Hello,

We make drive components for several small toy cars, with our own tool room, presses and assembly benches. For a 1/24 radio-controlled drift car we need a five-wire micro steering servo in the 3.7 g class. With its lead and linkage end it may weigh up to 5 g. We plan 200,000 a year. It should go together by simple straight moves.

The chassis pocket takes a case 20.5 mm long and 8.5 mm wide. The output axis is upright, on the pocket's centre line, 4.75 mm from one end. The lead leaves low through that same end.

The car's steering link slides straight across the car. It takes an upright 1.5 mm pin, 4.25 mm from the output axis, and bears on it about 30.7 mm above the pocket floor. With the wheels straight, the pin lies toward the far end. We steer 45° to each side, against up to 2.5 N at the link. Running free, 60° should take no more than 0.12 s.

These cars hit kerbs and walls. The steering must give way to a knock and return to the middle by itself. A wheel may also jam while the driver holds full lock; that must not break the drive. After a crash, the owner should be able to change the linkage end with one small screwdriver.

Our receiver board holds the control loop. It gives the motor 4.8 V, reversible, at up to 0.2 A. For position it supplies 3.3 V at up to 1 mA and reads a voltage back. Its header has five ways at 1.25 mm pitch, and needs 50 mm of free lead.

The cars run indoors, on dry floors.

Regards

## Design

**What the link and the kerbs ask for**

At the middle, 2.5 N on a 4.25 mm arm needs 10.6 mN·m. The free speed of 60° in 0.12 s is 500° a second, or 83 rpm.

The hard case is a jammed wheel. The link slides straight, so at 45° its lever shrinks to 4.25 × cos 45° = 3.0 mm. If the wheels jam at one lock while the driver calls for the other, the stall torque pushes hardest there. That case loads the pin and the bearings hardest.

**Five small stages under a narrow roof**

I take a bought 6 × 10 mm coreless motor with 25,000 rpm and 0.27 mN·m at stall. The speed allows a ratio of at most 25,000 / 83 = 300:1. With 0.9 efficiency a stage over five stages, 251:1 gives 0.27 × 251 × 0.59 = 40 mN·m at stall. In a jam that would overload the saver, so a 33 Ω resistor in series with the motor's 4.8 V / 0.15 A = 32 Ω halves it to 20 mN·m. The steering load uses about half of that. I rate the drive at 15 mN·m.

Four stages would need nearly 4:1 each. A 9-tooth pinion would then drive a 36-tooth wheel, 7.2 mm on its pitch circle at module 0.2, and only 6.9 mm is left between the case's 0.8 mm side walls. Five stages keep the 28-tooth wheels to 5.9 mm over their tips.

The motor stands upright at the end away from the output. Lying down it would fit too, but its first mesh would need a crown gear, whose depth of mesh changes as that gear floats along its pin. Upright, all five stages are plain spur gears. Four compound gears alternate on two fixed 0.6 mm steel pins, 4.4 and 8.1 mm from the output, and the motor stands at 11.6 mm.

**Teeth that survive a stall**

The gears are acetal, which runs on steel pins with little grease. A pressure angle of 25° gives the 9-tooth pinions broad roots. In a stall the fourth gear carries 20 / (2.89 × 0.9) = 7.7 mN·m, which is 6.8 N at its pinion. With a form factor of about 0.4, the teeth see 6.8 / (2.9 × 0.25 × 0.4) = 23 MPa, against a yield of 65. At 1.5 mm wide they would see 45 MPa, with little left for a knock that runs past the saver, so the last wheel is 2.9 mm wide and rises into a tower. The stage before it is 1.5 mm wide and the fast ones 0.7 mm.

**An output shaft that carries the link**

The link pushes more than 10 mm above the case. The potentiometer sits under the output gear, on the same axis, so it reads the output without backlash. Its 1 mm shaft could also serve as the lower bearing, but even 10 N across the 3.4 mm that stands free would give 10 × 3.4 / 0.098 = 350 MPa and bend it.

The output gear therefore has its own two bearings: a 4 mm journal in the tower and a 2.5 mm hub in a pedestal on the gear deck. In the jam at lock the link pushes with 20 / 3.0 = 6.7 N. The tower then takes about (6.7 × 18.2 − 6.2 × 5.2) / 7.5 = 12 N, and the hub about 11.5 N. The hub's root sees 11.5 × 3.7 / 1.73 = 25 MPa.

Lugs on the output gear meet a block in the tower at 60° each way. That leaves 15° beyond the steering, and stops the shaft before the potentiometer's own end.

**A saver that is stiff until it yields**

A springy arm would bend under every steering load. I use two cams with a V of 30° flanks, pressed together by a coil spring on the output axis. Within its travel the V has one resting place, so the spring pushes the arm back toward it.

The spring has 0.45 mm wire and 2.5 active coils, and is squeezed from 5.4 to 3.4 mm. That gives about 8 N. The V holds 8.1 × 3 × tan 30° = 14 mN·m without friction, or 3.3 N at the pin. Under a knock the upper cam climbs 0.75 mm and turns 26°, until it meets the screw's flange.

The upper cam is acetal and slides on a 2.8 mm post of the nylon lower cam. Its sleeve reaches into a well round the post and gives 2.5 mm of guidance, which keeps the pin upright. The screw seats on the post, so sizes alone set the preload.

**Three shells, opened along one axis**

The case is split into a middle case with the gear deck and two covers. All three are injection moulded in PA6, which fills the 0.5 mm walls where the tower is cut flush with the case and runs well against acetal. Their outer sides have 0.6° of draft. Nylon takes up moisture, so bores must be corrected after conditioned shots. In the middle case and in the top cover, the gears' seats and the output's bearing lie in one mould half, which protects the gear centres.

The gears, the output gear and both cams are also moulded. The compound gears are gated in sunk dimples, because overlapping wheels pass 0.25 mm apart. Motor, resistor, potentiometer, pins, screws and plug are bought; the spring is coiled from music wire.

**Five wires out of one end**

Two wires feed the motor and three serve the 5 kΩ potentiometer. The red one starts at the resistor, a 1206 chip on the motor's tag. A stall puts 0.074² × 33 = 0.18 W into it, and it is rated for 0.25 W. The wires lie in the bottom cover and leave over a sloping sill. A tongue of the middle case leaves 0.45 mm for the 0.65 mm wires and grips their sleeves; a spot of glue helps it.

**Putting it together and taking it apart**

The pinion is pressed onto the motor first, as it passes the 2.6 mm hole in the deck, and the resistor is soldered to the motor's tag. Motor and potentiometer go in from below and are glued, then the lead is soldered. Pins, gears and top cover follow from above. The bottom cover closes the case, with two long screws from below. Lower cam, upper cam, spring and one flanged screw finish it.

The saver comes off with that one screw. The case opens too, but the glued motor isn't meant to be replaced.

**Check against the brief**

- Case 20.5 × 8.5 mm, output axis and lead exit: met as drawn, with no room to spare. Scatter and swelling of the nylon come on top, so I need the pocket's clearance before the mould is sized.
- Pin 1.5 mm at 4.25 mm, bearing height 30.7 mm: met; the pin stands from 29.1 to 32.3 mm.
- 45° each way: met, with stops at 60°.
- 2.5 N at the link: met. The saver holds 3.3 N at the middle, its worst place, and the motor has more.
- 60° in 0.12 s: 60 / 597 = 0.10 s by calculation, without drag or run-up. The resistor doubles the speed that drag costs and the time of run-up, so this is to be worked out with the rotor's inertia, then tested with the resistor fitted.
- Yield and return: the V yields up to 26°. With 5 to 10° of friction it returns with 8.1 × 3 × tan 20° to 25° / 4.25 = 2.1 to 2.7 N, which may not beat 2.5 N at the link. A stronger spring or steeper V is to be worked out; return under grease and dust is to be tested. A knock harder than (8.1 + 11.2) / 2 × 0.75 = 7 mJ reaches the teeth; that stays open until you give me the car's mass and speed.
- Jammed wheel: met by calculation; to be tested. The saver can run solid, and the motor does stall. Jammed at a lock, with the arm lifted 0.75 mm, the pin sees 6.7 × 0.85 / 0.331 = 17 MPa, and the lower cam's post would see 6.7 × 6.9 / 1.9 = 24 MPa alone. If the link rides up with the arm, they see 32 and 27 MPa, about half of what they yield at. Without the resistor these would be 64 and 54 MPa, practically at yield and beyond it. The steel screw inside the post should share its load. The board should cut a long stall.
- Mass: 3.7 g is the class figure. I estimate 4.1 g with saver and lead, against 5 g allowed; to be weighed.
- Supply: met, with 4.8 V / 65 Ω = 0.07 A at stall, 0.15 A when reversed at full speed (limit 0.2 A), and 3.3 V / 5 kΩ = 0.7 mA (limit 1 mA).
- Header and lead: met for five ways at 1.25 mm and at least 55 mm free. The plug is a PicoBlade type; please confirm your header's make and pin order.
- Dry indoor use: met without seals; it isn't splash-proof.
- One screwdriver: met for the saver.
- 200,000 a year and straight assembly: met but for the lead, which is soldered on and laid in its notch, and the resistor, which is soldered to the motor; the other pieces go in along the output axis. Can your benches solder these, or must they come ready wired? The gear seats need precision tools, with bores within 0.005 mm and centres within 0.02 mm.

design.py (build123d, millimetres) builds the pieces and their assembly, and ends with product, the parts list, where each made piece names the folder of its shop programs. Its other words: bodies: what moves as one, the first standing still; joins: how the copies of a body hold; joints: a tree, each at 0 in the pose drawn; stops: copies that meet at the end of a range; couples: gears, screws, belts and cables; followers: pushed along until they touch; springs: their two ends; cables: drawn only; order: each copy with the way it comes from, and how far; show: about six seconds of the product at work; part_of: the larger machine; yearly: how many are made in a year; spec: the ratings, loads, sizes and flows of such a product; turn: leaves its place by turning; drives: what moves each axis; tools: tool points with their payload. Part 1 of 2:

FILE: design.py
"""Five-wire micro steering servo of the 3.7 g class, with a V-cam saver on its output."""

import math

from build123d import *


UP = (Align.CENTER, Align.CENTER, Align.MIN)
DOWN = (Align.CENTER, Align.CENTER, Align.MAX)
DRAFT = 0.6
LEAD_IN, LEAD_ANGLE = 0.3, 30  # length and slope of the chamfers that lead one piece into another
LEAD_W = LEAD_IN * math.tan(math.radians(LEAD_ANGLE))
PLAY, GAP = 0.12, 0.15  # across a fit that locates no gear; between pieces that pass each other
# Gears and bearing seats come from precision tools, which are corrected after the first shots have been conditioned:
# gear bores hold +-0.005, journals +-0.01, centre distances +-0.02, heights +-0.03
BORE_PLAY, HUB_PLAY, JOURNAL_PLAY, LIP_PLAY = 0.02, 0.03, 0.06, 0.04  # on the diameter of pins, of the output's hub and of its journal; across the seams
END_FLOAT, WHEEL_GAP = 0.2, 0.25  # of each stack of gears; between wheels that overlap, more than float and tilt together
UNIT_PLAY = 0.05  # inside the bought units
KNURL, KNURL_TEETH = 0.1, 10  # straight ridges add this to the diameter of each metal end that is pressed into plastic

# Case. X runs along it from the output axis, Z up from its underside. It is widest at the lower seam.
CASE_L, CASE_W, CASE_R = 20, 8.5, 0.6
CABLE_END = -4.5
FAR_END = CABLE_END + CASE_L
LOWER_SEAM, UPPER_SEAM, SHOULDER, TOWER_TOP = 4.5, 12.7, 17.4, 20.4
SEAM_BREAK, EDGE_BREAK, EDGE_R, FOOT_R = 0.08, 0.1, 0.15, 0.15
RIB_OUT, RIB_H = 0.25, 0.7
BEVEL = 1.15
TOWER_D, LOBE_D, LOBE_BLEND = 8.6, 4.3, 1.5
CAP_X, CAP_D, CAP_H = 4.8, 2.5, 0.25
BOSS_X, BOSS_D, BOSS_H, BOSS_R = 8.25, 2, 1.15, 0.3
HEEL_L, HEEL_H = 0.8, 0.4
COVER_DIMPLE, COVER_DIMPLE_D, COVER_DIMPLE_H = (9.3, 2.2), 1.4, 0.15
WALL, INNER_R, FLOOR_R = 0.8, 0.3, 0.2
LIP_H, REBATE = 0.7, WALL / 2  # half lap at both seams
DECK_TOP = 11.45
DECK_UNDER = DECK_TOP - WALL
CEILING, TOWER_CEILING = SHOULDER - WALL, TOWER_TOP - WALL

# Case screws, at opposite corners
SCREW_D, SCREW_L, SCREW_THREAD_L = 1, 15, 4
SCREW_HEAD_D, SCREW_HEAD_H = 1.7, 0.6
SCREW_INSET, SCREW_NOTCH = 1.1, 2.2
SCREW_HOLE, SCREW_PILOT, SCREW_POST, SCREW_POST_R, SCREW_PAD_D = SCREW_D + PLAY, 0.8, 2.3, 1, 3.1
CORING_D, CORING_INSET = 0.8, 1.35  # in the two corners without a screw
TIP_ROOM = 0.55  # beyond the tip of each screw; all form their own thread, over 2 d long, which locks them
SCREW_CORNERS = [(FAR_END, -CASE_W / 2), (CABLE_END, CASE_W / 2)]
SCREWS = [(x - math.copysign(SCREW_INSET, x), y - math.copysign(SCREW_INSET, y)) for x, y in SCREW_CORNERS]

# Gear train, 251:1. Each stage: module, teeth of the pinion, teeth of the wheel, width of the wheel
STAGES = [(0.2, 9, 26, 0.7), (0.2, 9, 28, 0.7), (0.2, 9, 28, 0.7), (0.2, 9, 28, 1.5), (0.25, 9, 26, 2.9)]
PRESSURE_ANGLE = 25
SHIFTS = [(0.35, -0.35), (0.3, -0.3), (0.3, -0.3), (0.3, -0.3), (0.45, -0.35)]  # of pinion and wheel, in modules; the first and the last leave a rim round the bore
ADDENDA, THINNING = (0.9, 1.05), 0.05  # in modules; contact ratio 1.25 to 1.29, and above 1 with all play and scatter
TIP_CLEARANCE = 0.05
CENTRES = [module * ((pinion + wheel) / 2 + sum(shifts)) for (module, pinion, wheel, _), shifts in zip(STAGES, SHIFTS)]
RATIOS = [wheel / pinion for _, pinion, wheel, _ in STAGES]
PIN_A_X = CENTRES[4]
PIN_B_X = PIN_A_X + CENTRES[3]
MOTOR_X = PIN_B_X + CENTRES[0]
SHAFT_X = [MOTOR_X, PIN_B_X, PIN_A_X, PIN_B_X, PIN_A_X, 0]  # motor pinion, gears 1 to 4, output gear
WHEEL_Z = [DECK_TOP + GAP + sum(stage[3] + WHEEL_GAP for stage in STAGES[:k]) for k in range(5)]
OUTPUT_WHEEL_TOP = WHEEL_Z[4] + STAGES[4][3]
LOBE_CEILING = OUTPUT_WHEEL_TOP + END_FLOAT
THRUST_D, THRUST_H = 1.3, 0.15  # the bosses on which gears 3 and 4 stand, on the pinions of gears 1 and 2
PINION_TOP = [WHEEL_Z[2] - THRUST_H, WHEEL_Z[3] - THRUST_H, CEILING - END_FLOAT, OUTPUT_WHEEL_TOP]
# Each wheel has a ring of gates underneath, sunk in dimples so that their stubs stay below its face
GATES, GATE_RING_R, DIMPLE_D, DIMPLE_H = 3, 1.5, 0.9, 0.25
GATE_FLAT = 2.8  # on the side of the output gear that never meshes, so that its gate's stub clears the tower
# Each pin's knurled foot is pressed into the deck. The head of A ends in a blind seat of the cover; that of B in gear 3, whose stub runs in the cover
PIN_D, PIN_KNURL_L, PIN_BOSS_D, PIN_SEAT_ANGLE = 0.6, 0.5, 1.5, 45
PIN_A_L, PIN_A_FOOT = 10, 10.2
PIN_B_L, PIN_B_FOOT = 4.5, 10.75
GEAR_BORE = PIN_D + BORE_PLAY
STUB_D, STUB_TOP = 1, 17.6
TOWER_BORE, LOBE_BORE = 7.2, 3.2

# Motor and its pinion
MOTOR_D, MOTOR_L, MOTOR_EDGE = 6, 10, 0.4
MOTOR_NOSE_D, MOTOR_NOSE_H, MOTOR_CAP_D, MOTOR_CAP_IN = 2.2, 0.2, 5, 0.3
MOTOR_SHAFT_D, MOTOR_SHAFT_L, MOTOR_SHAFT_IN, MOTOR_KNURL_L = 0.8, 1.3, 8, 0.6
MOTOR_FRONT = WALL + GAP + MOTOR_L
MOTOR_SEAT_L, MOTOR_HOLE = MOTOR_L / 2, 2.6
BEADS, BEAD_D, BEAD_CRUSH = 3, 0.6, 0.04  # along the seat: they centre the can and leave room for the glue
MOTOR_TAG_Y, MOTOR_TAG_L = [-1.1, 1.1], 1.4
TAG_W, TAG_T = 0.8, 0.2
# Series resistor, a 1206 chip. One end lies on the motor's first tag, and the red wire starts at the other
RESISTOR_L, RESISTOR_W, RESISTOR_H, RESISTOR_LAP = 3.2, 1.6, 0.55, 0.5
RESISTOR_X, RESISTOR_Y = MOTOR_X - MOTOR_CAP_D / 2 - MOTOR_TAG_L + RESISTOR_LAP - RESISTOR_L / 2, -0.8
PINION_BORE, PINION_BORE_L, PINION_W = 0.78, 1, 1.9
PINION_Z = MOTOR_FRONT + MOTOR_SHAFT_L - PINION_BORE_L

# Potentiometer
POT_D, POT_H, POT_FLAT, POT_EDGE, POT_TOP = 6.4, 2.4, 2.8, 0.3, 10.5
POT_SHAFT_D, POT_SHAFT_FLAT, POT_SHAFT_TOP, POT_END_L, POT_KNURL_L = 1, 0.25, 15.6, 1.7, 1
POT_END_D = POT_SHAFT_D - KNURL
POT_COLLAR_D, POT_COLLAR_H = 2.4, 0.8
POT_LUG_X, POT_LUG_PITCH, POT_LUG_L = 1.8, 1.4, 1.8
POT_LUG_Y = [-POT_LUG_PITCH, 0, POT_LUG_PITCH]

JOURNAL_D = 4
HUB_D, HUB_ROOT_D, HUB_END, HUB_BORE, HUB_ROOT_R = 2.5, 2.6, 11, 1.1, 0.2
PEDESTAL_D, PEDESTAL_TOP, PEDESTAL_FLAT, LEDGE_HOLE = 4.3, 14, 1, 1.4
SPLINE_D, SPLINE_ROOT_D, SPLINE_TEETH, SPLINE_PLAY = 3.9, 3.66, 40, 0.02  # servo spline, 40 teeth on 3.9: a push fit
SHAFT_TOP, COLLAR_D = 23.2, 4.8
LUG_R, LUG_ANGLE, LUG_H, STOP_ANGLE, STOP_BLOCK = 3.45, 15, 1.3, 60, 30
STEER_USED = 45
ARM_ANGLE = 17

# Saver
SAVER_D, SAVER_BOTTOM, SAVER_RIDGE, SAVER_TOP = 6, 21.4, 25.9, 29.1
CAM_ANGLE, RIDGE_R = 30, 0.6
ARM_L, ARM_W, ARM_ROOT_Z, ARM_SLOPE, ARM_BLEND = 4.25, 1.55, 25.4, 42, 0.3
STEER_PIN_D, STEER_PIN_TOP, STEER_TIP_H, STEER_TIP_ANGLE = 1.5, 32.3, 0.55, 25
POST_D, POST_TOP, POST_PLAY = 2.8, 29.85, 0.06
SLEEVE_D, WELL_FLOOR = 4.4, 23.8  # the upper cam's sleeve reaches into a well round the post, and guides it over 2.5
SLEEVE_END, WELL_D = WELL_FLOOR + GAP, SLEEVE_D + 2 * EDGE_BREAK
SPRING_D, SPRING_WIRE, SPRING_POCKET = 3.9, 0.45, 4.1
# 8.1 N as fitted and 11.2 at full lift. The V holds 14 N mm by its form alone; greased, it yields at 17 to 20, above the rated 15
SPRING_SEAT, SPRING_FREE, SPRING_COILS = 26.45, 5.4, 2.5
SPRING_L = POST_TOP - SPRING_SEAT
SAVER_LIFT, SAVER_TURN = POST_TOP - SAVER_TOP, 26  # until the upper cam meets the flange of the screw; beyond that the teeth bear the stall
FLANGE_D, FLANGE_H, SAVER_HEAD_D, SAVER_HEAD_H = 5, 0.4, 3.1, 0.7
SAVER_SCREW_D, SAVER_SCREW_L, SAVER_SCREW_HOLE, SAVER_SCREW_PILOT = 1.4, 10, 1.52, 1.1

# Lead and plug. The plug has the sizes of a five-way PicoBlade housing, 1.25 pitch.
WIRE_D, WIRE_PITCH, WAYS = 0.65, 0.68, 5
NOTCH_Y, NOTCH_W, NOTCH_TAPER = -1.2, 3.6, 3  # clear of the screw in the far corner; its taper leads the tongue in
SILL_EDGE, SILL_CREST, SILL_ANGLE = CABLE_END + 0.4, CABLE_END + 1.2, 17  # the wires run down a sill and leave at the heel
GRIP = 0.45  # between sill and tongue, which squeeze the wires' sleeves and take the pull
WIRE_Z = WALL + WIRE_D / 2
PLUG_PITCH, PLUG_W, PLUG_T, PLUG_L, PLUG_R = 1.25, 6.7, 2.3, 3.95, 0.25
PLUG_FLANGE_W, PLUG_FLANGE_T, PLUG_FLANGE_L = 7.8, 3.2, 0.65
PLUG_SLOT_W, PLUG_SLOT_L, PLUG_SLOT_Y, PLUG_FUNNEL = 0.25, 1.1, 0.4, 0.15
PLUG_KEY_W, PLUG_KEY_L = 0.5, 2
PLUG_PIP_PITCH, PLUG_PIP_Z, PLUG_PIP_D, PLUG_PIP_H = 3.6, 3.3, 0.7, 0.15
PLUG_MARK_Z, PLUG_MARK_D, PLUG_MARK_H = [1, 2.3], 0.55, 0.03
PLUG_CAVITY_W, PLUG_CAVITY_T, PLUG_NOSE = 0.9, 1.5, 0.5
CONTACT_L, CONTACT_SHEET, CRIMP_L, LANCE_W, LANCE_L, LANCE_H = 3.2, 0.1, 0.4, 0.5, 0.9, 0.3
PLUG_PLACE = Location((0.6, -1.4, 44.9), (43, 53, 121))
WAY_X = [PLUG_PITCH * ((WAYS - 1) / 2 - k) for k in range(WAYS)]
# The bow of the lead: where its first and its last wire pass; the others lie evenly between them
LEAD_BOW = [
    ((-5.7, -2.7, 0.5), (-6.0, 0.05, 0.4)),
    ((-7.3, -2.9, 1.0), (-7.7, -0.15, 0.7)),
    ((-9.6, -3.1, 3.0), (-9.9, -0.4, 2.7)),
    ((-12.1, -3.1, 6.4), (-11.9, -0.4, 6.2)),
    ((-13.3, -3.0, 9.7), (-12.3, -0.5, 9.7)),
    ((-13.3, -2.9, 13.0), (-11.6, -0.7, 12.9)),
    ((-13.3, -2.8, 17.1), (-12.7, -0.2, 16.9)),
    ((-14.1, -2.7, 20.3), (-13.1, -0.2, 20.0)),
    ((-14.6, -2.4, 25.9), (-12.7, -0.5, 25.4)),
    ((-14.3, -2.0, 30.6), (-12.4, -0.1, 30.0)),
    ((-12.8, -1.6, 35.3), (-11.6, 0.9, 35.4)),
    ((-10.3, -1.1, 38.0), (-10.7, 1.5, 37.5)),
]
# Each wire's colour, and where it passes as they fan out to the plug
LEAD_FAN = [
    ("#55332f", [(-8.9, -0.6, 40.6), (-6.8, 0.1, 42.8), (-3.4, 0.6, 44.2)]),
    ("#d98a1c", [(-8.3, -0.6, 39.7), (-6.2, -0.7, 42.5), (-2.8, -0.1, 43.4)]),
    ("#dcdcd6", [(-7.2, 0.4, 41.1), (-3.9, 0.3, 41.6)]),
    ("#c4262c", [(-7.2, 0.9, 40.5), (-3.8, 0.1, 40.9)]),
    ("#141414", [(-7.0, 1.8, 41.9), (-2.4, 0.9, 41.9)]),
]


def polar(radius, angle):
    return radius * math.cos(math.radians(angle)), radius * math.sin(math.radians(angle))


def lean(height, angle=DRAFT):
    """What a drafted face moves in over that height."""
    return abs(height) * math.tan(math.radians(angle))


def outline(z, inset=0.0, posts=False):
    """The case's section at height z, moved in by inset; with posts, the two screw corners are left out."""
    inset += lean(z - LOWER_SEAM)
    with BuildSketch(Plane.XY.offset(z)) as section:
        with Locations((CABLE_END + CASE_L / 2, 0)):
            RectangleRounded(CASE_L - 2 * inset, CASE_W - 2 * inset, max(CASE_R - inset, INNER_R))
        if posts:
            with Locations(*SCREW_CORNERS):
                RectangleRounded(2 * SCREW_POST, 2 * SCREW_POST, SCREW_POST_R, mode=Mode.SUBTRACT)
    return section.sketch


def seam_lip(z):
    """The inner half of the wall, which enters the next shell with a lead-in; it is broken at the screw posts"""
    outer, inner = [outline(z, inset) for inset in (REBATE + LIP_PLAY / 2, WALL)]
    with BuildPart(mode=Mode.PRIVATE) as lip:
        extrude(outer, amount=LIP_H - LEAD_IN, dir=(0, 0, 1))
        extrude(lip.faces().sort_by(Axis.Z)[-1], amount=LEAD_IN, taper=LEAD_ANGLE)
        extrude(inner, amount=LIP_H, dir=(0, 0, 1), mode=Mode.SUBTRACT)
        with Locations(*[(x, y, z) for x, y in SCREW_CORNERS]):
            Box(2 * (SCREW_POST + GAP), 2 * (SCREW_POST + GAP), LIP_H, align=UP, mode=Mode.SUBTRACT)
    return lip.part


def seam_rebate(z):
    """The room for the lip of the shell below, with its mouth broken"""
    room, mouth = [outline(z, inset, posts=True) for inset in (REBATE, REBATE - EDGE_BREAK)]
    with BuildPart(mode=Mode.PRIVATE) as rebate:
        extrude(room, amount=LIP_H + PLAY, dir=(0, 0, 1))
        extrude(mouth, amount=LEAD_IN, dir=(0, 0, 1), taper=LEAD_ANGLE)
    return rebate.part


def sector(z, inner, outer, middle, angle):
    with BuildSketch(Plane.XY.offset(z)) as section:
        with BuildLine():
            for radius in (inner, outer):
                CenterArc((0, 0), radius, middle - angle / 2, angle)
            for side in (middle - angle / 2, middle + angle / 2):
                Line(polar(inner, side), polar(outer, side))
        make_face()
    return section.sketch


def flatted(z, diameter, flat):
    """A circle with a flat that far from its centre, toward +X."""
    with BuildSketch(Plane.XY.offset(z)) as section:
        Circle(diameter / 2)
        with Locations((flat, 0)):
            Rectangle(diameter, diameter, align=(Align.MIN, Align.CENTER), mode=Mode.SUBTRACT)
    return section.sketch


def gear_section(z, stage, pinion):
    """Involute teeth of a stage's pinion or wheel, the first of them on +X. Pinions are shifted out and a little topped; wheels are shifted in."""
    own = 0 if pinion else 1
    module, teeth = STAGES[stage][0], STAGES[stage][1 + own]
    shift, addendum, mate = SHIFTS[stage][own], ADDENDA[own], ADDENDA[1 - own]
    pressure = math.radians(PRESSURE_ANGLE)
    base, foot, tip = module * teeth / 2 * math.cos(pressure), module * (teeth / 2 + shift - mate), module * (teeth / 2 + shift + addendum)
    root, flank = foot - TIP_CLEARANCE, max(base, foot)

    def half(radius):
        roll = math.acos(min(base / radius, 1))
        return math.degrees((math.pi / 2 + 2 * shift * math.tan(pressure) - THINNING) / teeth + math.tan(pressure) - pressure - math.tan(roll) + roll)

    edges = []
    for k in range(teeth):
        middle = 360 * k / teeth
        for side in (-1, 1):
            if foot < base:
                edges.append(Edge.make_line(*[polar(radius, middle + side * half(base)) for radius in (foot, base)]))
            edges.append(Edge.make_three_point_arc(*[polar(radius, middle + side * half(radius)) for radius in (flank, (flank + tip) / 2, tip)]))
        edges.append(Edge.make_line(polar(tip, middle - half(tip)), polar(tip, middle + half(tip))))
        edges.append(Edge.make_three_point_arc(polar(foot, middle + half(foot)), polar(root, middle + 180 / teeth), polar(foot, middle + 360 / teeth - half(foot))))
    with BuildSketch(Plane.XY.offset(z)) as section:
        make_face(edges)
    return section.sketch


def serrated(z, root_d, crest_d, teeth):
    corners = [(root_d, -0.4), (crest_d, -0.1), (crest_d, 0.1), (root_d, 0.4)]
    with BuildSketch(Plane.XY.offset(z)) as section:
        Polygon(*[polar(d / 2, 360 / teeth * (k + part)) for k in range(teeth) for d, part in corners], align=None)
    return section.sketch


def spline_section(z, play=0.0):
    return serrated(z, SPLINE_ROOT_D + play, SPLINE_D + play, SPLINE_TEETH)


def knurl_section(z, diameter):
    return serrated(z, diameter - KNURL, diameter + KNURL, KNURL_TEETH)


def cam_section(radius):
    """What lies under the V, seen along its ridge."""
    eaves = SAVER_RIDGE - SAVER_D * math.tan(math.radians(CAM_ANGLE))
    with BuildSketch(Plane.XZ) as section:
        Polygon((-SAVER_D, 0), (SAVER_D, 0), (SAVER_D, eaves), (0, SAVER_RIDGE), (-SAVER_D, eaves), align=None)
        fillet(section.vertices().sort_by(Axis.Y)[-1], radius)
    return section.sketch


def cored_hole(x, y, mouth, end, diameter, drafted=False, lead_in=LEAD_IN, angle=LEAD_ANGLE):
    """The room of a core pin that enters at height mouth, with a lead-in there; the diameter holds at its end."""
    way, radius = math.copysign(1, end - mouth), diameter / 2
    wide = radius + (lean(end - mouth) if drafted else 0)
    with BuildPart(mode=Mode.PRIVATE) as pin:
        with BuildSketch(Plane((x, y, 0), x_dir=(1, 0, 0), z_dir=(0, -1, 0))):
            Polygon((0, mouth), (wide + lean(lead_in, angle), mouth), (wide, mouth + way * lead_in), (radius, end), (0, end), align=None)
        revolve(axis=Axis((x, y, 0), (0, 0, 1)))
    return pin.part


def over_sill(x, height):
    """The level at x of a line that runs that high over the sill."""
    return WALL + (x - SILL_CREST) * math.tan(math.radians(SILL_ANGLE)) + height / math.cos(math.radians(SILL_ANGLE))


def wire_notch():
    """The way of the five wires through the bottom cover, open toward the seam"""
    with BuildPart(mode=Mode.PRIVATE) as notch:
        with BuildSketch(Plane.YZ.offset(CABLE_END)), Locations((NOTCH_Y, LOWER_SEAM + WALL)):
            Trapezoid(NOTCH_W + 2 * lean(LOWER_SEAM, NOTCH_TAPER), LOWER_SEAM + WALL, 90 - NOTCH_TAPER, rotation=180, align=(Align.CENTER, Align.MIN))
        extrude(amount=SILL_CREST - CABLE_END)
        with BuildSketch(Plane.XZ):
            Polygon((SILL_EDGE, 0), (SILL_CREST, 0), (SILL_CREST, WALL), (SILL_EDGE, over_sill(SILL_EDGE, 0)), align=None)
        extrude(amount=CASE_W, both=True, mode=Mode.SUBTRACT)
    return notch.part


def make_bottom_cover():
    rim, room, lip = outline(LOWER_SEAM), outline(LOWER_SEAM, WALL, posts=True), seam_lip(LOWER_SEAM)
    holes = [cored_hole(x, y, LOWER_SEAM, SCREW_HEAD_H, SCREW_HOLE, drafted=True, lead_in=EDGE_BREAK) for x, y in SCREWS]
    notch = wire_notch()
    with BuildPart() as cover:
        extrude(rim, amount=LOWER_SEAM, dir=(0, 0, -1), taper=DRAFT)
        chamfer(cover.edges().group_by(Axis.Z)[0], EDGE_BREAK)
        with BuildSketch(Plane.XZ):  # chamfered heel under the lead
            Polygon((CABLE_END, 0), (CABLE_END + HEEL_L, 0), (CABLE_END, HEEL_H), align=None)
        extrude(amount=CASE_W, both=True, mode=Mode.SUBTRACT)
        with BuildSketch():  # corner notches for the screw heads
            with Locations(*SCREW_CORNERS):
                RectangleRounded(2 * SCREW_NOTCH, 2 * SCREW_NOTCH, SCREW_NOTCH - SCREW_INSET)
        extrude(amount=SCREW_HEAD_H, mode=Mode.SUBTRACT)
        with BuildPart(mode=Mode.SUBTRACT) as hollow:  # the room, less the pads over the notches; its floor backs up the motor
            extrude(room, amount=LOWER_SEAM - WALL, dir=(0, 0, -1), taper=DRAFT)
            fillet(hollow.edges().group_by(Axis.Z)[0], FLOOR_R)
            with Locations(*SCREWS):
                Cylinder(SCREW_PAD_D / 2, SCREW_HEAD_H + WALL, align=UP, mode=Mode.SUBTRACT)
        add(lip)
        with Locations((MOTOR_X, 0, WALL)):  # the end wall gives way to the motor
            Cone(MOTOR_D / 2 + GAP, MOTOR_D / 2 + GAP + lean(LOWER_SEAM), LOWER_SEAM, align=UP, mode=Mode.SUBTRACT)
        add(holes, mode=Mode.SUBTRACT)
        add(notch, mode=Mode.SUBTRACT)
    return cover.part


def make_middle_case():
    rim, lip, well = outline(LOWER_SEAM), seam_lip(UPPER_SEAM), outline(UPPER_SEAM, WALL, posts=True)
    rebate, room = seam_rebate(LOWER_SEAM), outline(LOWER_SEAM, WALL, posts=True)
    rebate_top = LOWER_SEAM + LIP_H + PLAY
    motor_mouth, pot_mouth = MOTOR_FRONT - MOTOR_SEAT_L, POT_TOP - POT_H
    pot_seat = flatted(POT_TOP, POT_D + PLAY, POT_FLAT + PLAY / 2)
    pin_seats = [(PIN_B_X, WHEEL_Z[0], PIN_B_FOOT), (PIN_A_X, WHEEL_Z[1], PIN_A_FOOT)]
    holes = [cored_hole(x, y, LOWER_SEAM, UPPER_SEAM, SCREW_HOLE, drafted=True, lead_in=EDGE_BREAK) for x, y in SCREWS]
    holes += [cored_hole(x, 0, top, foot, PIN_D) for x, top, foot in pin_seats]
    holes += [cored_hole(x - math.copysign(CORING_INSET, x), math.copysign(CORING_INSET, y) - y, mouth, DECK_UNDER - FLOOR_R, CORING_D, drafted=True, lead_in=EDGE_BREAK)
              for (x, y), mouth in zip(SCREW_CORNERS, (motor_mouth, pot_mouth))]
    holes += [cored_hole(0, 0, PEDESTAL_TOP, HUB_END, HUB_D + HUB_PLAY), cored_hole(0, 0, POT_TOP, HUB_END, LEDGE_HOLE)]
    with BuildPart() as case:
        extrude(rim, amount=UPPER_SEAM - LOWER_SEAM, taper=DRAFT)
        ends = case.edges().group_by(Axis.Z)
        chamfer(ends[0] + ends[-1], SEAM_BREAK)
        add(rebate, mode=Mode.SUBTRACT)
        extrude(well, amount=UPPER_SEAM - DECK_TOP, dir=(0, 0, -1), mode=Mode.SUBTRACT)  # the deck lies below the seam
        add(lip)
        with BuildPart(mode=Mode.SUBTRACT) as hollow:  # the room under the deck, less the collars of motor and potentiometer
            extrude(room, amount=DECK_UNDER - LOWER_SEAM, taper=DRAFT)
            fillet(hollow.edges().group_by(Axis.Z)[-1], FLOOR_R)
            for x, diameter, mouth, pin_x, end in ((MOTOR_X, MOTOR_D, motor_mouth, PIN_B_X, Align.MIN), (0, POT_D, pot_mouth, PIN_A_X, Align.MAX)):
                with BuildSketch(Plane.XY.offset(DECK_UNDER)):
                    with Locations((x, 0)):
                        Circle(diameter / 2 + WALL)
                    with Locations((x + math.copysign(diameter / 2 - WALL, pin_x - x), 0)):
                        Rectangle(CASE_W, CASE_W, align=(end, Align.CENTER))
                    with Locations((pin_x, 0)):
                        Circle(PIN_BOSS_D / 2)
                extrude(amount=DECK_UNDER - mouth, dir=(0, 0, -1), taper=DRAFT, mode=Mode.SUBTRACT)
        with BuildPart(mode=Mode.SUBTRACT):  # motor seat: a drafted bore with crush beads, a shoulder and the pinion's way
            with BuildSketch(Plane.XZ.shift_origin((MOTOR_X, 0, 0))):
                bore, corner = (MOTOR_D + GAP) / 2, MOTOR_EDGE - EDGE_BREAK
                Polygon((0, LOWER_SEAM), (bore + lean(MOTOR_FRONT - corner - LOWER_SEAM), LOWER_SEAM), (bore, MOTOR_FRONT - corner), (bore - corner, MOTOR_FRONT),
                        (MOTOR_HOLE / 2, MOTOR_FRONT), (MOTOR_HOLE / 2, DECK_TOP), (0, DECK_TOP), align=None)
            revolve(axis=Axis((MOTOR_X, 0, 0), (0, 0, 1)))
            with Locations((MOTOR_X, 0, MOTOR_FRONT)), PolarLocations((MOTOR_D + BEAD_D) / 2 - BEAD_CRUSH, BEADS, 180):
                Cone(BEAD_D / 2 - lean(MOTOR_SEAT_L), BEAD_D / 2, MOTOR_SEAT_L, align=DOWN, mode=Mode.SUBTRACT)
        extrude(pot_seat, amount=POT_H, dir=(0, 0, -1), mode=Mode.SUBTRACT)  # its flat keys the potentiometer
        with BuildPart():  # pedestal: the output gear's hub runs in it and stands on its ledge; its top gives way to gear 2
            with BuildSketch(Plane.XY.offset(DECK_TOP)):
                Circle(PEDESTAL_D / 2)
            extrude(amount=PEDESTAL_TOP - DECK_TOP, taper=DRAFT)
            with BuildSketch(Plane.XY.offset(WHEEL_Z[1] - GAP)), Locations((PEDESTAL_FLAT, 0)):
                Rectangle(PEDESTAL_D, 2 * PEDESTAL_D, align=(Align.MIN, Align.CENTER))
            extrude(amount=PEDESTAL_TOP - DECK_TOP, taper=-DRAFT, mode=Mode.SUBTRACT)
        for x, top, _ in pin_seats:  # bosses that hold the gear pins and carry gears 1 and 2
            with Locations((x, 0, DECK_TOP)):
                Cylinder(PIN_BOSS_D / 2, top - DECK_TOP, align=UP)
        add(holes, mode=Mode.SUBTRACT)
        with BuildPart():  # tongue that shuts the notch and grips the wires
            with BuildSketch(Plane.XY.offset(rebate_top)), Locations((CABLE_END + SEAM_BREAK, NOTCH_Y)):
                Rectangle(WALL - SEAM_BREAK, CASE_W, align=(Align.MIN, Align.CENTER))
            extrude(amount=rebate_top, dir=(0, 0, -1), taper=DRAFT)
            with BuildSketch(Plane.YZ), Locations((NOTCH_Y, rebate_top)):
                Trapezoid(NOTCH_W + 2 * lean(rebate_top - WALL, NOTCH_TAPER) - PLAY, rebate_top, 90 - NOTCH_TAPER, rotation=180, align=(Align.CENTER, Align.MIN))
            extrude(amount=CASE_W, both=True, mode=Mode.INTERSECT)
            split(bisect_by=Plane((SILL_CREST, 0, over_sill(SILL_CREST, GRIP)), z_dir=Vector(0, 0, 1).rotate(Axis.Y, -SILL_ANGLE)))
    return case.part


def make_top_cover():
    rim, rebate, room = outline(UPPER_SEAM), seam_rebate(UPPER_SEAM), outline(CEILING, WALL, posts=True)
    stop = sector(TOWER_CEILING, COLLAR_D / 2 + GAP, TOWER_BORE / 2 + GAP, 180, STOP_BLOCK)
    holes = [cored_hole(x, y, UPPER_SEAM, SCREW_HEAD_H + SCREW_L + TIP_ROOM, SCREW_PILOT) for x, y in SCREWS]
    holes += [cored_hole(PIN_A_X, 0, LOBE_CEILING, PIN_A_FOOT + PIN_A_L + PLAY, GEAR_BORE, angle=PIN_SEAT_ANGLE),
              cored_hole(PIN_B_X, 0, CEILING, STUB_TOP + WHEEL_GAP, STUB_D + BORE_PLAY, lead_in=EDGE_BREAK, angle=PIN_SEAT_ANGLE),
              cored_hole(0, 0, TOWER_CEILING, TOWER_TOP, JOURNAL_D + JOURNAL_PLAY)]
    bevel_x = FAR_END - lean(SHOULDER - LOWER_SEAM) - BEVEL
    dimple_r = (COVER_DIMPLE_D ** 2 / 4 + COVER_DIMPLE_H ** 2) / (2 * COVER_DIMPLE_H)
    with BuildPart() as cover:
        extrude(rim, amount=SHOULDER - UPPER_SEAM, taper=DRAFT)
        split(bisect_by=Plane((bevel_x, 0, SHOULDER), z_dir=(-1, 0, -1)))
        chamfer([edge for edge in cover.edges() if edge.bounding_box().min.Z > SHOULDER - BEVEL - GAP], EDGE_BREAK)
        with Locations((*COVER_DIMPLE, SHOULDER - COVER_DIMPLE_H + dimple_r)):  # shallow dimple behind the boss
            Sphere(dimple_r, rotation=(90, 0, 0), mode=Mode.SUBTRACT)
        with BuildPart() as tower:  # tower and lobe, blended into the shoulder and flush with the sides of the case
            with BuildSketch(Plane.XY.offset(CEILING)) as plan:
                Circle(TOWER_D / 2)
                with Locations((PIN_A_X, 0)):
                    Circle(LOBE_D / 2)
                fillet([corner for corner in plan.vertices() if abs(corner.Y) > 1], LOBE_BLEND)
            extrude(amount=TOWER_TOP - CEILING, taper=DRAFT)
            fillet(tower.edges().group_by(Axis.Z)[-1], EDGE_R)
            extrude(offset(plan.sketch, FOOT_R, mode=Mode.PRIVATE), amount=WALL, dir=(0, 0, 1))
            fillet(tower.faces().filter_by_position(Axis.Z, SHOULDER - SEAM_BREAK, SHOULDER + SEAM_BREAK).filter_by(Plane.XY)[0].inner_wires()[0].edges(), FOOT_R)
            extrude(rim, amount=SHAFT_TOP - UPPER_SEAM, taper=DRAFT, mode=Mode.INTERSECT)
        for x, z, diameter, height, radius in ((CAP_X, TOWER_TOP, CAP_D, CAP_H, EDGE_R), (BOSS_X, SHOULDER, BOSS_D, BOSS_H, BOSS_R)):  # over the gear pins
            with BuildSketch(Plane.XY.offset(z)):
                with Locations((x, 0)):
                    Circle(diameter / 2)
            extrude(amount=height, taper=DRAFT)
            fillet(cover.edges().filter_by_position(Axis.Z, z + height - SEAM_BREAK, z + height + SEAM_BREAK).filter_by(Plane.XY), radius)
        fillet(cover.edges().filter_by(Plane.XY).sort_by_distance((BOSS_X + BOSS_D / 2, 0, SHOULDER))[0], FOOT_R)
        with BuildPart() as ribs:  # a rib across each end
            with BuildSketch(Plane.XY.offset(UPPER_SEAM)):
                with Locations((CABLE_END + CASE_L / 2, 0)):
                    RectangleRounded(CASE_L + 2 * RIB_OUT, CASE_W - 2 * lean(UPPER_SEAM - LOWER_SEAM), INNER_R)
            extrude(amount=RIB_H, taper=DRAFT)
            fillet(ribs.edges().group_by(Axis.Z)[-1], EDGE_R)
        add(rebate, mode=Mode.SUBTRACT)
        with BuildPart(mode=Mode.SUBTRACT) as hollow:  # the room of the fast gears
            extrude(room, amount=CEILING - UPPER_SEAM, dir=(0, 0, -1), taper=-DRAFT)
            fillet(hollow.edges().group_by(Axis.Z)[-1], FLOOR_R)
            split(bisect_by=Plane((bevel_x, 0, SHOULDER), z_dir=(-1, 0, -1)).offset(WALL))
        for x, bore, top in ((0, TOWER_BORE, TOWER_CEILING), (PIN_A_X, LOBE_BORE, LOBE_CEILING)):  # the rooms of the last stage
            with Locations((x, 0, UPPER_SEAM)):
                Cone(bore / 2 + lean(top - UPPER_SEAM), bore / 2, top - UPPER_SEAM, align=UP, mode=Mode.SUBTRACT)
        extrude(stop, amount=TOWER_CEILING - OUTPUT_WHEEL_TOP + LUG_H - WHEEL_GAP, dir=(0, 0, -1))  # end stop for the output gear's lugs
        add(holes, mode=Mode.SUBTRACT)
    return cover.part


def make_motor_pinion():
    """Its closed end stops on the shaft's tip and has the gate in the middle, where no wheel passes"""
    teeth, bore = gear_section(0, 0, pinion=True), cored_hole(0, 0, 0, PINION_BORE_L, PINION_BORE)
    with BuildPart() as pinion:
        extrude(teeth, amount=PINION_W, dir=(0, 0, 1))
        add(bore, mode=Mode.SUBTRACT)
    return pinion.part


def compound_gear(stage, boss=0.0, bore_end=None):
    """The wheel of that stage, with the pinion of the next on top of it and a thrust boss of that height below"""
    height = PINION_TOP[stage] - WHEEL_Z[stage]
    wheel, pinion = gear_section(0, stage, pinion=False), gear_section(0, stage + 1, pinion=True)
    bore = cored_hole(0, 0, -boss, bore_end or height, GEAR_BORE)
    with BuildPart() as gear:
        extrude(wheel, amount=STAGES[stage][3], dir=(0, 0, 1))
        extrude(pinion, amount=height, dir=(0, 0, 1))
        if boss:
            Cylinder(THRUST_D / 2, boss, align=DOWN)
        add(bore, mode=Mode.SUBTRACT)
        with BuildSketch(), PolarLocations(GATE_RING_R, GATES):
            Circle(DIMPLE_D / 2)
        extrude(amount=DIMPLE_H, taper=LEAD_ANGLE, mode=Mode.SUBTRACT)
    return gear.part


def make_first_gear():
    return compound_gear(0)


def make_second_gear():
    return compound_gear(1)


def make_third_gear():
    """Its bore is blind, so that the long, slender pinion has a solid head, which lets it fill"""
    blank = compound_gear(2, THRUST_H, bore_end=PIN_B_FOOT + PIN_B_L + GAP - WHEEL_Z[2])
    with BuildPart() as gear:
        add(blank)
        with BuildSketch(Plane.XY.offset(PINION_TOP[2] - WHEEL_Z[2])):  # the stub, with its lead-in; 11 MPa at stall
            Circle(STUB_D / 2)
        extrude(amount=STUB_TOP - LEAD_IN - PINION_TOP[2])
        extrude(gear.faces().sort_by(Axis.Z)[-1], amount=LEAD_IN, taper=LEAD_ANGLE)
    return gear.part


def make_fourth_gear():
    return compound_gear(3, THRUST_H)


def make_output_gear():
    wheel, spline = gear_section(WHEEL_Z[4], 4, pinion=False), spline_section(TOWER_TOP)
    sweep = 2 * STOP_ANGLE + STOP_BLOCK
    lugs = [sector(WHEEL_Z[4], COLLAR_D / 2, LUG_R, 180 + side * (sweep + LUG_ANGLE) / 2, LUG_ANGLE) for side in (-1, 1)]
    stop_way = sector(OUTPUT_WHEEL_TOP, COLLAR_D / 2, TOWER_BORE / 2, 180, sweep)
    socket_mouth = POT_SHAFT_TOP - POT_END_L + PLAY
    socket = flatted(socket_mouth, POT_END_D, POT_SHAFT_FLAT)
    holes = [cored_hole(0, 0, HUB_END, socket_mouth, HUB_BORE, drafted=True), cored_hole(0, 0, SHAFT_TOP, POST_TOP - SAVER_SCREW_L - TIP_ROOM, SAVER_SCREW_PILOT)]
    with BuildPart() as gear:
        for section in (wheel, *lugs):  # on the side that never meshes, two lugs end the way of the cover's stop
            extrude(section, amount=STAGES[4][3], dir=(0, 0, 1))
        extrude(stop_way, amount=LUG_H, dir=(0, 0, -1), mode=Mode.SUBTRACT)
        split(bisect_by=Plane.YZ.offset(-GATE_FLAT))
        with Locations((0, 0, OUTPUT_WHEEL_TOP)):
            Cylinder(COLLAR_D / 2, TOWER_CEILING - END_FLOAT - OUTPUT_WHEEL_TOP, align=UP)  # thrust collar
            Cylinder(JOURNAL_D / 2, TOWER_TOP - OUTPUT_WHEEL_TOP, align=UP)
        extrude(spline, amount=SHAFT_TOP - TOWER_TOP, dir=(0, 0, 1))
        with BuildSketch(Plane.XZ):  # lead-in of the spline
            Polygon((SPLINE_D / 2 - LEAD_W, SHAFT_TOP), (SPLINE_D / 2 + LEAD_W, SHAFT_TOP - 2 * LEAD_IN), (SPLINE_D / 2 + LEAD_W, SHAFT_TOP), align=None)
        revolve(axis=Axis.Z, mode=Mode.SUBTRACT)
        with BuildSketch(Plane.XZ):  # hub, whose end is the lower journal
            Polygon((0, HUB_END), (HUB_D / 2 - LEAD_W, HUB_END), (HUB_D / 2, HUB_END + LEAD_IN), (HUB_D / 2, PEDESTAL_TOP), (HUB_ROOT_D / 2, WHEEL_Z[4]), (0, WHEEL_Z[4]), align=None)
        revolve(axis=Axis.Z)
        fillet(gear.edges().filter_by(Plane.XY).sort_by_distance((HUB_ROOT_D / 2, 0, WHEEL_Z[4]))[0], HUB_ROOT_R)
        add(holes, mode=Mode.SUBTRACT)
        extrude(socket, amount=POT_SHAFT_TOP + GAP - socket_mouth, dir=(0, 0, 1), mode=Mode.SUBTRACT)  # for the potentiometer's shaft
        with Locations((0, 0, socket_mouth)):
            Cone(HUB_BORE / 2, POT_SHAFT_FLAT - EDGE_BREAK, 2 * LEAD_IN, align=UP, mode=Mode.SUBTRACT)
    return gear.part


def make_lower_cam():
    roof, socket = cam_section(RIDGE_R), spline_section(SAVER_BOTTOM, SPLINE_PLAY)
    hole = cored_hole(0, 0, SHAFT_TOP, POST_TOP, SAVER_SCREW_HOLE, drafted=True, lead_in=EDGE_BREAK)
    guide_top = SPRING_SEAT + SAVER_LIFT
    tip = POST_D / 2 - lean(POST_TOP - guide_top)
    with BuildPart() as cam:
        with BuildSketch(Plane.XY.offset(SAVER_BOTTOM)):
            Circle(SAVER_D / 2)
        extrude(amount=SAVER_RIDGE - SAVER_BOTTOM, taper=DRAFT)
        extrude(roof, amount=SAVER_D, both=True, mode=Mode.INTERSECT)
        with Locations((0, 0, WELL_FLOOR)):  # well for the upper cam's sleeve
            Cone(WELL_D / 2, WELL_D / 2 + lean(SAVER_TOP - WELL_FLOOR), SAVER_TOP - WELL_FLOOR, align=UP, mode=Mode.SUBTRACT)
        with BuildSketch(Plane.XZ):  # post on which the upper cam turns and slides and the screw seats
            Polygon((0, WELL_FLOOR), (POST_D / 2, WELL_FLOOR), (POST_D / 2, guide_top), (tip, POST_TOP - LEAD_IN), (tip - LEAD_W, POST_TOP), (0, POST_TOP), align=None)
        revolve(axis=Axis.Z)
        fillet(cam.edges().filter_by_position(Axis.Z, WELL_FLOOR - SEAM_BREAK, WELL_FLOOR + SEAM_BREAK).filter_by(Plane.XY), EDGE_R)
        add(hole, mode=Mode.SUBTRACT)
        extrude(socket, amount=SHAFT_TOP - SAVER_BOTTOM, dir=(0, 0, 1), mode=Mode.SUBTRACT)
        with Locations((0, 0, SAVER_BOTTOM)):  # lead-in of the spline
            Cone(SPLINE_D / 2 + EDGE_BREAK, SPLINE_ROOT_D / 2 - EDGE_BREAK, LEAD_IN, align=UP, mode=Mode.SUBTRACT)
    return cam.part


def make_upper_cam():
    groove = cam_section(RIDGE_R / 2)
    pocket = cored_hole(0, 0, SAVER_TOP, SPRING_SEAT, SPRING_POCKET, drafted=True)
    bore = cored_hole(0, 0, SLEEVE_END, SPRING_SEAT, POST_D + POST_PLAY, lead_in=EDGE_BREAK)
    with BuildPart() as cam:
        with BuildSketch(Plane.XY.offset(SAVER_TOP)) as plan:  # the arm, whose blends sink into the body
            Circle((SAVER_D - EDGE_BREAK) / 2)
            SlotCenterPoint((ARM_L / 2, 0), (ARM_L, 0), ARM_W)
            fillet([corner for corner in plan.vertices() if corner.X < SAVER_D / 2 and abs(corner.Y) > GAP], ARM_BLEND)
        extrude(amount=SAVER_TOP - SLEEVE_END, dir=(0, 0, -1), taper=DRAFT)
        split(bisect_by=Plane((SAVER_D / 2, 0, ARM_ROOT_Z), z_dir=Vector(0, 0, 1).rotate(Axis.Y, -ARM_SLOPE)))
        with Locations((0, 0, SAVER_TOP)):
            Cone(SAVER_D / 2 - lean(SAVER_TOP - SLEEVE_END), SAVER_D / 2, SAVER_TOP - SLEEVE_END, align=DOWN)
        extrude(groove, amount=SAVER_D, both=True, mode=Mode.SUBTRACT)
        with Locations((0, 0, SLEEVE_END)):  # sleeve that keeps the arm upright on the post
            Cone(SLEEVE_D / 2 - lean(SPRING_SEAT - SLEEVE_END), SLEEVE_D / 2, SPRING_SEAT - SLEEVE_END, align=UP)
        with BuildSketch(Plane.XY.offset(SAVER_TOP)):  # the pin that runs in the car's steering link
            with Locations((ARM_L, 0)):
                Circle(STEER_PIN_D / 2)
        extrude(amount=STEER_PIN_TOP - STEER_TIP_H - SAVER_TOP, taper=DRAFT)
        extrude(cam.faces().sort_by(Axis.Z)[-1], amount=STEER_TIP_H, taper=STEER_TIP_ANGLE)
        fillet(cam.edges().group_by(Axis.Z)[-1], EDGE_R)
        with BuildPart():  # the pin's root is blended into the arm, toward the body
            with Locations((ARM_L, 0, SAVER_TOP)):
                Cone(STEER_PIN_D / 2 + ARM_BLEND, STEER_PIN_D / 2 - EDGE_BREAK, ARM_BLEND + EDGE_BREAK, align=UP)
                Box(STEER_PIN_D, STEER_PIN_D - EDGE_BREAK, ARM_BLEND + EDGE_BREAK, align=(Align.MAX, Align.CENTER, Align.MIN), mode=Mode.INTERSECT)
        add([pocket, bore], mode=Mode.SUBTRACT)  # for the spring and the post
    return cam.part


def make_saver_spring():
    """The room that the coils take as fitted"""
    with BuildPart() as spring:
        Cylinder(SPRING_D / 2, SPRING_L, align=UP)
        Cylinder(SPRING_D / 2 - SPRING_WIRE, SPRING_L, align=UP, mode=Mode.SUBTRACT)
    return spring.part


def cross_screw(d, length, head_d, head_h, flange_d=0.0, flange_h=0.0):
    """A cross-recessed pan head screw for plastics; the head bears on z = 0."""
    top = flange_h + head_h
    with BuildPart() as screw:
        Cylinder(head_d / 2, top, align=UP)
        fillet(screw.edges().group_by(Axis.Z)[-1], min(0.9 * head_h, head_d / 5))
        if flange_d:
            flange = Cylinder(flange_d / 2, flange_h, align=UP, mode=Mode.PRIVATE)
            add(flange.fillet(flange_h / 3, flange.edges().filter_by(GeomType.CIRCLE)))
        Cylinder(d / 2, length, align=DOWN)
        chamfer(screw.edges().group_by(Axis.Z)[0], d / 5)
        for plane in (Plane.XZ, Plane.YZ):
            with BuildSketch(plane):
                Polygon((-0.3 * head_d, top), (-0.1 * head_d, top / 4), (0.1 * head_d, top / 4), (0.3 * head_d, top), align=None)
            extrude(amount=0.07 * head_d, both=True, mode=Mode.SUBTRACT)
    return screw.part


def make_case_screw():
    return cross_screw(SCREW_D, SCREW_L, SCREW_HEAD_D, SCREW_HEAD_H)


def make_saver_screw():
    return cross_screw(SAVER_SCREW_D, SAVER_SCREW_L, SAVER_HEAD_D, SAVER_HEAD_H, FLANGE_D, FLANGE_H)


def gear_pin(length):
    knurl = knurl_section(EDGE_BREAK, PIN_D)
    with BuildPart() as pin:
        Cylinder(PIN_D / 2, length, align=UP)
        chamfer(pin.edges().filter_by(GeomType.CIRCLE), EDGE_BREAK)
        extrude(knurl, amount=PIN_KNURL_L, dir=(0, 0, 1))
    return pin.part


def make_long_gear_pin():
    return gear_pin(PIN_A_L)


def make_short_gear_pin():
    return gear_pin(PIN_B_L)


def make_motor_can():
    """The front face lies on z = 0"""
    with BuildPart() as can:
        Cylinder(MOTOR_D / 2, MOTOR_L, align=DOWN)
        fillet(can.edges().group_by(Axis.Z)[-1], MOTOR_EDGE)
        chamfer(can.edges().group_by(Axis.Z)[0], EDGE_BREAK)
        Cylinder(MOTOR_NOSE_D / 2, MOTOR_NOSE_H, align=UP)
        with Locations((0, 0, MOTOR_NOSE_H)):
            Hole((MOTOR_SHAFT_D + BORE_PLAY) / 2, MOTOR_NOSE_H + MOTOR_SHAFT_IN)
        with Locations((0, 0, -MOTOR_L)):  # the brush cap; its two solder tags stand out sideways, toward the lead
            Cylinder(MOTOR_CAP_D / 2, MOTOR_CAP_IN, align=UP, mode=Mode.SUBTRACT)
        with Locations(*[(-MOTOR_CAP_D / 2, y, WIRE_Z - MOTOR_FRONT) for y in MOTOR_TAG_Y]):
            Box(MOTOR_TAG_L, TAG_W, TAG_T, align=(Align.MAX, Align.CENTER, Align.CENTER))
    return can.part


def make_motor_shaft():
    knurl = knurl_section(MOTOR_SHAFT_L - GAP - MOTOR_KNURL_L, MOTOR_SHAFT_D)
    with BuildPart() as shaft:
        with Locations((0, 0, MOTOR_SHAFT_L)):
            Cylinder(MOTOR_SHAFT_D / 2, MOTOR_SHAFT_L + MOTOR_SHAFT_IN, align=DOWN)
        chamfer(shaft.edges().group_by(Axis.Z)[-1], EDGE_BREAK)
        extrude(knurl, amount=MOTOR_KNURL_L, dir=(0, 0, 1))
    return shaft.part


def make_series_resistor():
    """Its underside lies on z = 0"""
    with BuildPart() as resistor:
        Box(RESISTOR_L, RESISTOR_W, RESISTOR_H, align=UP)
    return resistor.part


def make_potentiometer_body():
    """The front face lies on z = 0"""
    plan = flatted(0, POT_D, POT_FLAT)
    with BuildPart() as body:
        extrude(plan, amount=POT_H, dir=(0, 0, -1))
        chamfer(body.edges().group_by(Axis.Z)[-1], POT_EDGE)
        Hole((POT_SHAFT_D + UNIT_PLAY) / 2, POT_H / 2)  # one short bush, looser than the output's hub
        with Locations((0, 0, -POT_H / 2)):
            Cylinder(POT_COLLAR_D / 2 + 2 * UNIT_PLAY, POT_COLLAR_H + 2 * END_FLOAT, mode=Mode.SUBTRACT)
        with Locations(*[(POT_LUG_X, y, -POT_H) for y in POT_LUG_Y]):  # solder lugs: track, wiper, track
            Box(TAG_T, TAG_W, POT_LUG_L, align=DOWN)
    return body.part


def make_potentiometer_shaft():
    """The flat clocks the output gear, and the knurl opposite holds the gear against it without play"""
    top = POT_SHAFT_TOP - POT_TOP
    shoulder = top - POT_END_L
    end, knurl = flatted(shoulder, POT_END_D, POT_SHAFT_FLAT), knurl_section(top - LEAD_IN - POT_KNURL_L, POT_END_D).split(Plane.YZ, Keep.BOTTOM)
    with BuildPart() as shaft:
        with Locations((0, 0, -POT_H / 2)):
            Cylinder(POT_SHAFT_D / 2, POT_H / 2 + shoulder, align=UP)
        extrude(end, amount=top - shoulder, dir=(0, 0, 1))
        chamfer(shaft.edges().group_by(Axis.Z)[-1], EDGE_BREAK)
        extrude(knurl, amount=POT_KNURL_L, dir=(0, 0, 1))
        with Locations((0, 0, -POT_H / 2)):
            Cylinder(POT_COLLAR_D / 2, POT_COLLAR_H)  # hub of the wiper
    return shaft.part


def make_plug_housing():
    """The wires enter at z = 0; the header's blades enter the slots at the other end."""
    ways = [(x, 0) for x in WAY_X]
    with BuildPart() as housing:
        Box(PLUG_W, PLUG_T, PLUG_L, align=UP)
        fillet(housing.edges().filter_by_position(Axis.Z, GAP, PLUG_L), PLUG_R)
        with BuildSketch():
            RectangleRounded(PLUG_FLANGE_W, PLUG_FLANGE_T, PLUG_R)
        extrude(amount=PLUG_FLANGE_L)
        with Locations((0, -PLUG_T / 2)), GridLocations(PLUG_W - 2 * PLUG_R - PLUG_KEY_W, 0, 2, 1):  # keys, so that it goes in one way only
            Box(PLUG_KEY_W, PLUG_FLANGE_T - PLUG_T, PLUG_KEY_L, align=UP)
        with Locations(Plane((0, PLUG_T / 2, PLUG_PIP_Z), x_dir=(1, 0, 0), z_dir=(0, 1, 0))), GridLocations(PLUG_PIP_PITCH, 0, 2, 1):  # pips that hold it in the header
            Cone(PLUG_PIP_D / 2, PLUG_PIP_D / 4, PLUG_PIP_H, align=UP)
        with Locations(*[Plane((0, PLUG_T / 2, z), x_dir=(1, 0, 0), z_dir=(0, 1, 0)) for z in PLUG_MARK_Z]), GridLocations(PLUG_PIP_PITCH, 0, 2, 1):  # ejector marks
            Cylinder(PLUG_MARK_D / 2, PLUG_MARK_H, align=DOWN, mode=Mode.SUBTRACT)
        with Locations(*ways):
            Box(PLUG_CAVITY_W, PLUG_CAVITY_T, PLUG_L - PLUG_NOSE, align=UP, mode=Mode.SUBTRACT)
            with Locations((0, PLUG_SLOT_Y, PLUG_L)):
                Box(PLUG_SLOT_W, PLUG_SLOT_L, PLUG_NOSE, align=DOWN, mode=Mode.SUBTRACT)
            with Locations((0, -PLUG_T / 2, PLUG_L - PLUG_NOSE)):  # windows in which the contacts latch
                Box(LANCE_W + 2 * UNIT_PLAY, PLUG_T - PLUG_CAVITY_T, LANCE_L + UNIT_PLAY, align=DOWN, mode=Mode.SUBTRACT)
        with BuildSketch(Plane.XY.offset(PLUG_L)):
            with Locations(*ways), Locations((0, PLUG_SLOT_Y)):
                Rectangle(PLUG_SLOT_W + 2 * PLUG_FUNNEL, PLUG_SLOT_L + 2 * PLUG_FUNNEL)
        extrude(amount=PLUG_FUNNEL, dir=(0, 0, -1), taper=40, mode=Mode.SUBTRACT)
    return housing.part

def make_plug_contact():
    """A crimped socket contact, folded from strip, with its mouth at z = 0"""
    with BuildPart() as contact:
        Box(PLUG_CAVITY_W, PLUG_CAVITY_T, CONTACT_L, align=DOWN)
        Box(PLUG_CAVITY_W - 2 * CONTACT_SHEET, PLUG_CAVITY_T - 2 * CONTACT_SHEET, CONTACT_L, align=DOWN, mode=Mode.SUBTRACT)
        with Locations((0, 0, -CONTACT_L / 2)):
            Box(PLUG_CAVITY_W, PLUG_CAVITY_T, CRIMP_L)
        with BuildSketch(Plane.YZ):
            back = -PLUG_CAVITY_T / 2
            Polygon((back, 0), (back - LANCE_H, -LANCE_L), (back, -LANCE_L), align=None)
        extrude(amount=LANCE_W / 2, both=True)
    return contact.part


def gear_angles():
    """How far each gear stands turned so that its teeth mesh, from the motor pinion on to the output gear."""
    angles = [ARM_ANGLE]
    for stage in range(4, -1, -1):
        _, pinion, wheel, _ = STAGES[stage]
        to_pinion = 0 if SHAFT_X[stage] > SHAFT_X[stage + 1] else 180
        angles.insert(0, (to_pinion + 180 + 180 / pinion - (angles[0] - to_pinion) * wheel / pinion) % (360 / pinion))
    return angles


def wire(way):
    """One way of the plug, from its solder joint to its contact."""
    colour, fan = LEAD_FAN[way]
    y, bend, down, out = NOTCH_Y + WIRE_PITCH * (way - (WAYS - 1) / 2), 5 * WIRE_D, (0, 0, -1), (-1, 0, 0)
    if way < len(POT_LUG_Y):
        x, lug_y = POT_LUG_X - (TAG_T + WIRE_D) / 2, POT_LUG_Y[way]
        inside = [((x, lug_y, POT_TOP - POT_H - POT_LUG_L / 2), down), ((x, (lug_y + y) / 2, WIRE_Z + bend), (0, y - lug_y, -2 * bend)), ((x - bend, y, WIRE_Z), out)]
    else:
        tag_y = MOTOR_TAG_Y[way - len(POT_LUG_Y)]
        start = (MOTOR_X - MOTOR_CAP_D / 2 - MOTOR_TAG_L, tag_y, WIRE_Z)
        if tag_y == MOTOR_TAG_Y[0]:  # this tag carries the resistor
            start = (RESISTOR_X - RESISTOR_L / 2, RESISTOR_Y, WIRE_Z + (TAG_T + RESISTOR_H) / 2)
        inside = [(start, out), ((POT_LUG_X, y, WIRE_Z), out)]
    inside += [((SILL_CREST + WALL, y, WIRE_Z), out), ((SILL_EDGE, y, over_sill(SILL_EDGE, GRIP / 2)), Vector(out).rotate(Axis.Y, -SILL_ANGLE))]
    mouth, crimp = [(PLUG_PLACE * Pos(WAY_X[way], 0, z)).position for z in (0, PLUG_L - PLUG_NOSE - (CONTACT_L + CRIMP_L) / 2)]
    between = [Vector(first) + (Vector(last) - Vector(first)) * (way / (WAYS - 1)) for first, last in LEAD_BOW]
    free = [Vector(inside[-1][0]), *between, *map(Vector, fan), mouth]
    bow = [(here, (after - here).normalized() + (here - before).normalized()) for before, here, after in zip(free, free[1:], free[2:])]
    run = [*inside, *bow, (mouth, crimp - mouth), (crimp, crimp - mouth)]
    return {"d": WIRE_D, "finish": colour + " plastic", "through": [["case", list(Vector(at)), list(Vector(toward).normalized())] for at, toward in run]}


GEAR_ANGLE = gear_angles()
GEAR_PLACE = [Location((SHAFT_X[k + 1], 0, WHEEL_Z[k]), (0, 0, GEAR_ANGLE[k + 1])) for k in range(4)]
STEERED = Location((0, 0, 0), (0, 0, ARM_ANGLE))

if __name__ == "__main__":
    case_screw, contact = make_case_screw(), make_plug_contact()
    assembly = Compound(children=[
        Location() * make_middle_case(),  # Middle case-1
        Location() * make_top_cover(),  # Top cover-1
        Location() * make_bottom_cover(),  # Bottom cover-1
        *[Location((x, y, SCREW_HEAD_H), (180, 0, 0)) * case_screw for x, y in SCREWS],  # Case screw
        Location((MOTOR_X, 0, MOTOR_FRONT)) * make_motor_can(),  # Motor can-1
        Location((MOTOR_X, 0, MOTOR_FRONT)) * make_motor_shaft(),  # Motor shaft-1
        Location((RESISTOR_X, RESISTOR_Y, WIRE_Z + TAG_T / 2)) * make_series_resistor(),  # Series resistor-1
        Location((MOTOR_X, 0, PINION_Z), (0, 0, GEAR_ANGLE[0])) * make_motor_pinion(),  # Motor pinion-1
        Location((PIN_A_X, 0, PIN_A_FOOT)) * make_long_gear_pin(),  # Long gear pin-1
        Location((PIN_B_X, 0, PIN_B_FOOT)) * make_short_gear_pin(),  # Short gear pin-1
        GEAR_PLACE[0] * make_first_gear(),  # First gear-1
        GEAR_PLACE[1] * make_second_gear(),  # Second gear-1
        GEAR_PLACE[2] * make_third_gear(),  # Third gear-1
        GEAR_PLACE[3] * make_fourth_gear(),  # Fourth gear-1
        STEERED * make_output_gear(),  # Output gear-1
        Location((0, 0, POT_TOP)) * make_potentiometer_body(),  # Potentiometer body-1
        STEERED * Pos(0, 0, POT_TOP) * make_potentiometer_shaft(),  # Potentiometer shaft-1
        STEERED * make_lower_cam(),  # Lower cam-1
        STEERED * make_upper_cam(),  # Upper cam-1
        STEERED * Pos(0, 0, SPRING_SEAT) * make_saver_spring(),  # Saver spring-1
        STEERED * Pos(0, 0, POST_TOP) * make_saver_screw(),  # Saver screw-1
        PLUG_PLACE * make_plug_housing(),  # Plug housing-1
        *[PLUG_PLACE * Pos(x, 0, PLUG_L - PLUG_NOSE) * contact for x in WAY_X],  # Plug contact
    ])

MOTOR = "coreless DC motor 6 x 10, knurled shaft 0.8, 4.8 V 0.15 A, 25000 rpm, 0.27 mN m at stall"
POTENTIOMETER = "servo potentiometer 6.4 mm, 5k linear, 200 degrees, shaft 1 with a flatted, knurled end"
PLUG = "plug, 5 ways, 1.25 pitch, PicoBlade type, with crimp contacts, 1 A"
RATED_TORQUE, PEAK_TORQUE, SPEED = 0.015, 0.02, 590  # 0.27 mN m x 251 x 0.9 a stage at stall, halved by the resistor; 25000 rpm / 251 in degrees a second
BLACK = "#1d1d20 plastic"
GEARS = ["Motor pinion-1", "First gear-1", "Second gear-1", "Third gear-1", "Fourth gear-1", "Output gear-1"]
GEAR_JOINTS = ["rotor", "gear 1", "gear 2", "gear 3", "gear 4", "steer"]
STEER_PIN = [*polar(ARM_L, ARM_ANGLE), (SAVER_TOP + STEER_PIN_TOP) / 2]

product = {
    "name": "Five-wire micro steering servo with saver",
    "yearly": 200000,
    "pieces": {
        # Gears, journals, cams and post run in silicone grease, which is no piece
        # The shells are nylon, as ABS won't fill their 0.5 walls at the tower and the screws
        "Middle case": {"folder": "middle_case", "material": "PA6", "finish": BLACK},
        "Top cover": {"folder": "top_cover", "material": "PA6", "finish": BLACK},
        "Bottom cover": {"folder": "bottom_cover", "material": "PA6", "finish": BLACK},
        "Motor pinion": {"folder": "motor_pinion", "material": "acetal (POM)", "finish": "white plastic"},
        "First gear": {"folder": "first_gear", "material": "acetal (POM)", "finish": "white plastic"},
        "Second gear": {"folder": "second_gear", "material": "acetal (POM)", "finish": "white plastic"},
        "Third gear": {"folder": "third_gear", "material": "acetal (POM)", "finish": "white plastic"},
        "Fourth gear": {"folder": "fourth_gear", "material": "acetal (POM)", "finish": "white plastic"},
        "Output gear": {"folder": "output_gear", "material": "acetal (POM)", "finish": "#383c42 plastic"},
        "Lower cam": {"folder": "lower_cam", "material": "PA6", "finish": BLACK},
        "Upper cam": {"folder": "upper_cam", "material": "acetal (POM)", "finish": BLACK},
        "Saver spring": {"folder": "saver_spring", "material": "spring steel", "finish": "nickel"},
        "Case screw": {"bought": "cross-recessed pan head tapping screw 1 x 15, nickel plated", "material": "steel", "finish": "nickel",
                       "threads": [{"male": True, "d": SCREW_D, "pitch": -0.3, "from": [0, 0, SCREW_THREAD_L - SCREW_L], "to": [0, 0, -SCREW_L]}]},
        "Saver screw": {"bought": "cross-recessed flange head tapping screw 1.4 x 10, flange 5, black", "material": "steel", "finish": "blackened steel",
                        "threads": [{"male": True, "d": SAVER_SCREW_D, "pitch": -0.45, "from": [0, 0, 0], "to": [0, 0, -SAVER_SCREW_L]}]},
        "Long gear pin": {"bought": "hardened and ground steel pin 0.6 x 10, one end knurled", "material": "hardened steel", "finish": "steel"},
        "Short gear pin": {"bought": f"hardened and ground steel pin {PIN_D} x {PIN_B_L}, one end knurled", "material": "hardened steel", "finish": "steel"},
        "Motor can": {"bought": MOTOR, "material": "steel, nickel plated", "finish": "nickel", "grams": 1.15},
        "Motor shaft": {"bought": MOTOR, "material": "stainless steel", "finish": "steel", "grams": 0.04},
        "Series resistor": {"bought": "chip resistor 33 ohm, 0.25 W, size 1206", "material": "alumina ceramic", "finish": "black plastic", "grams": 0.01},
        "Potentiometer body": {"bought": POTENTIOMETER, "material": "bakelite", "finish": "black plastic", "grams": 0.15},
        "Potentiometer shaft": {"bought": POTENTIOMETER, "material": "brass", "finish": "brass"},
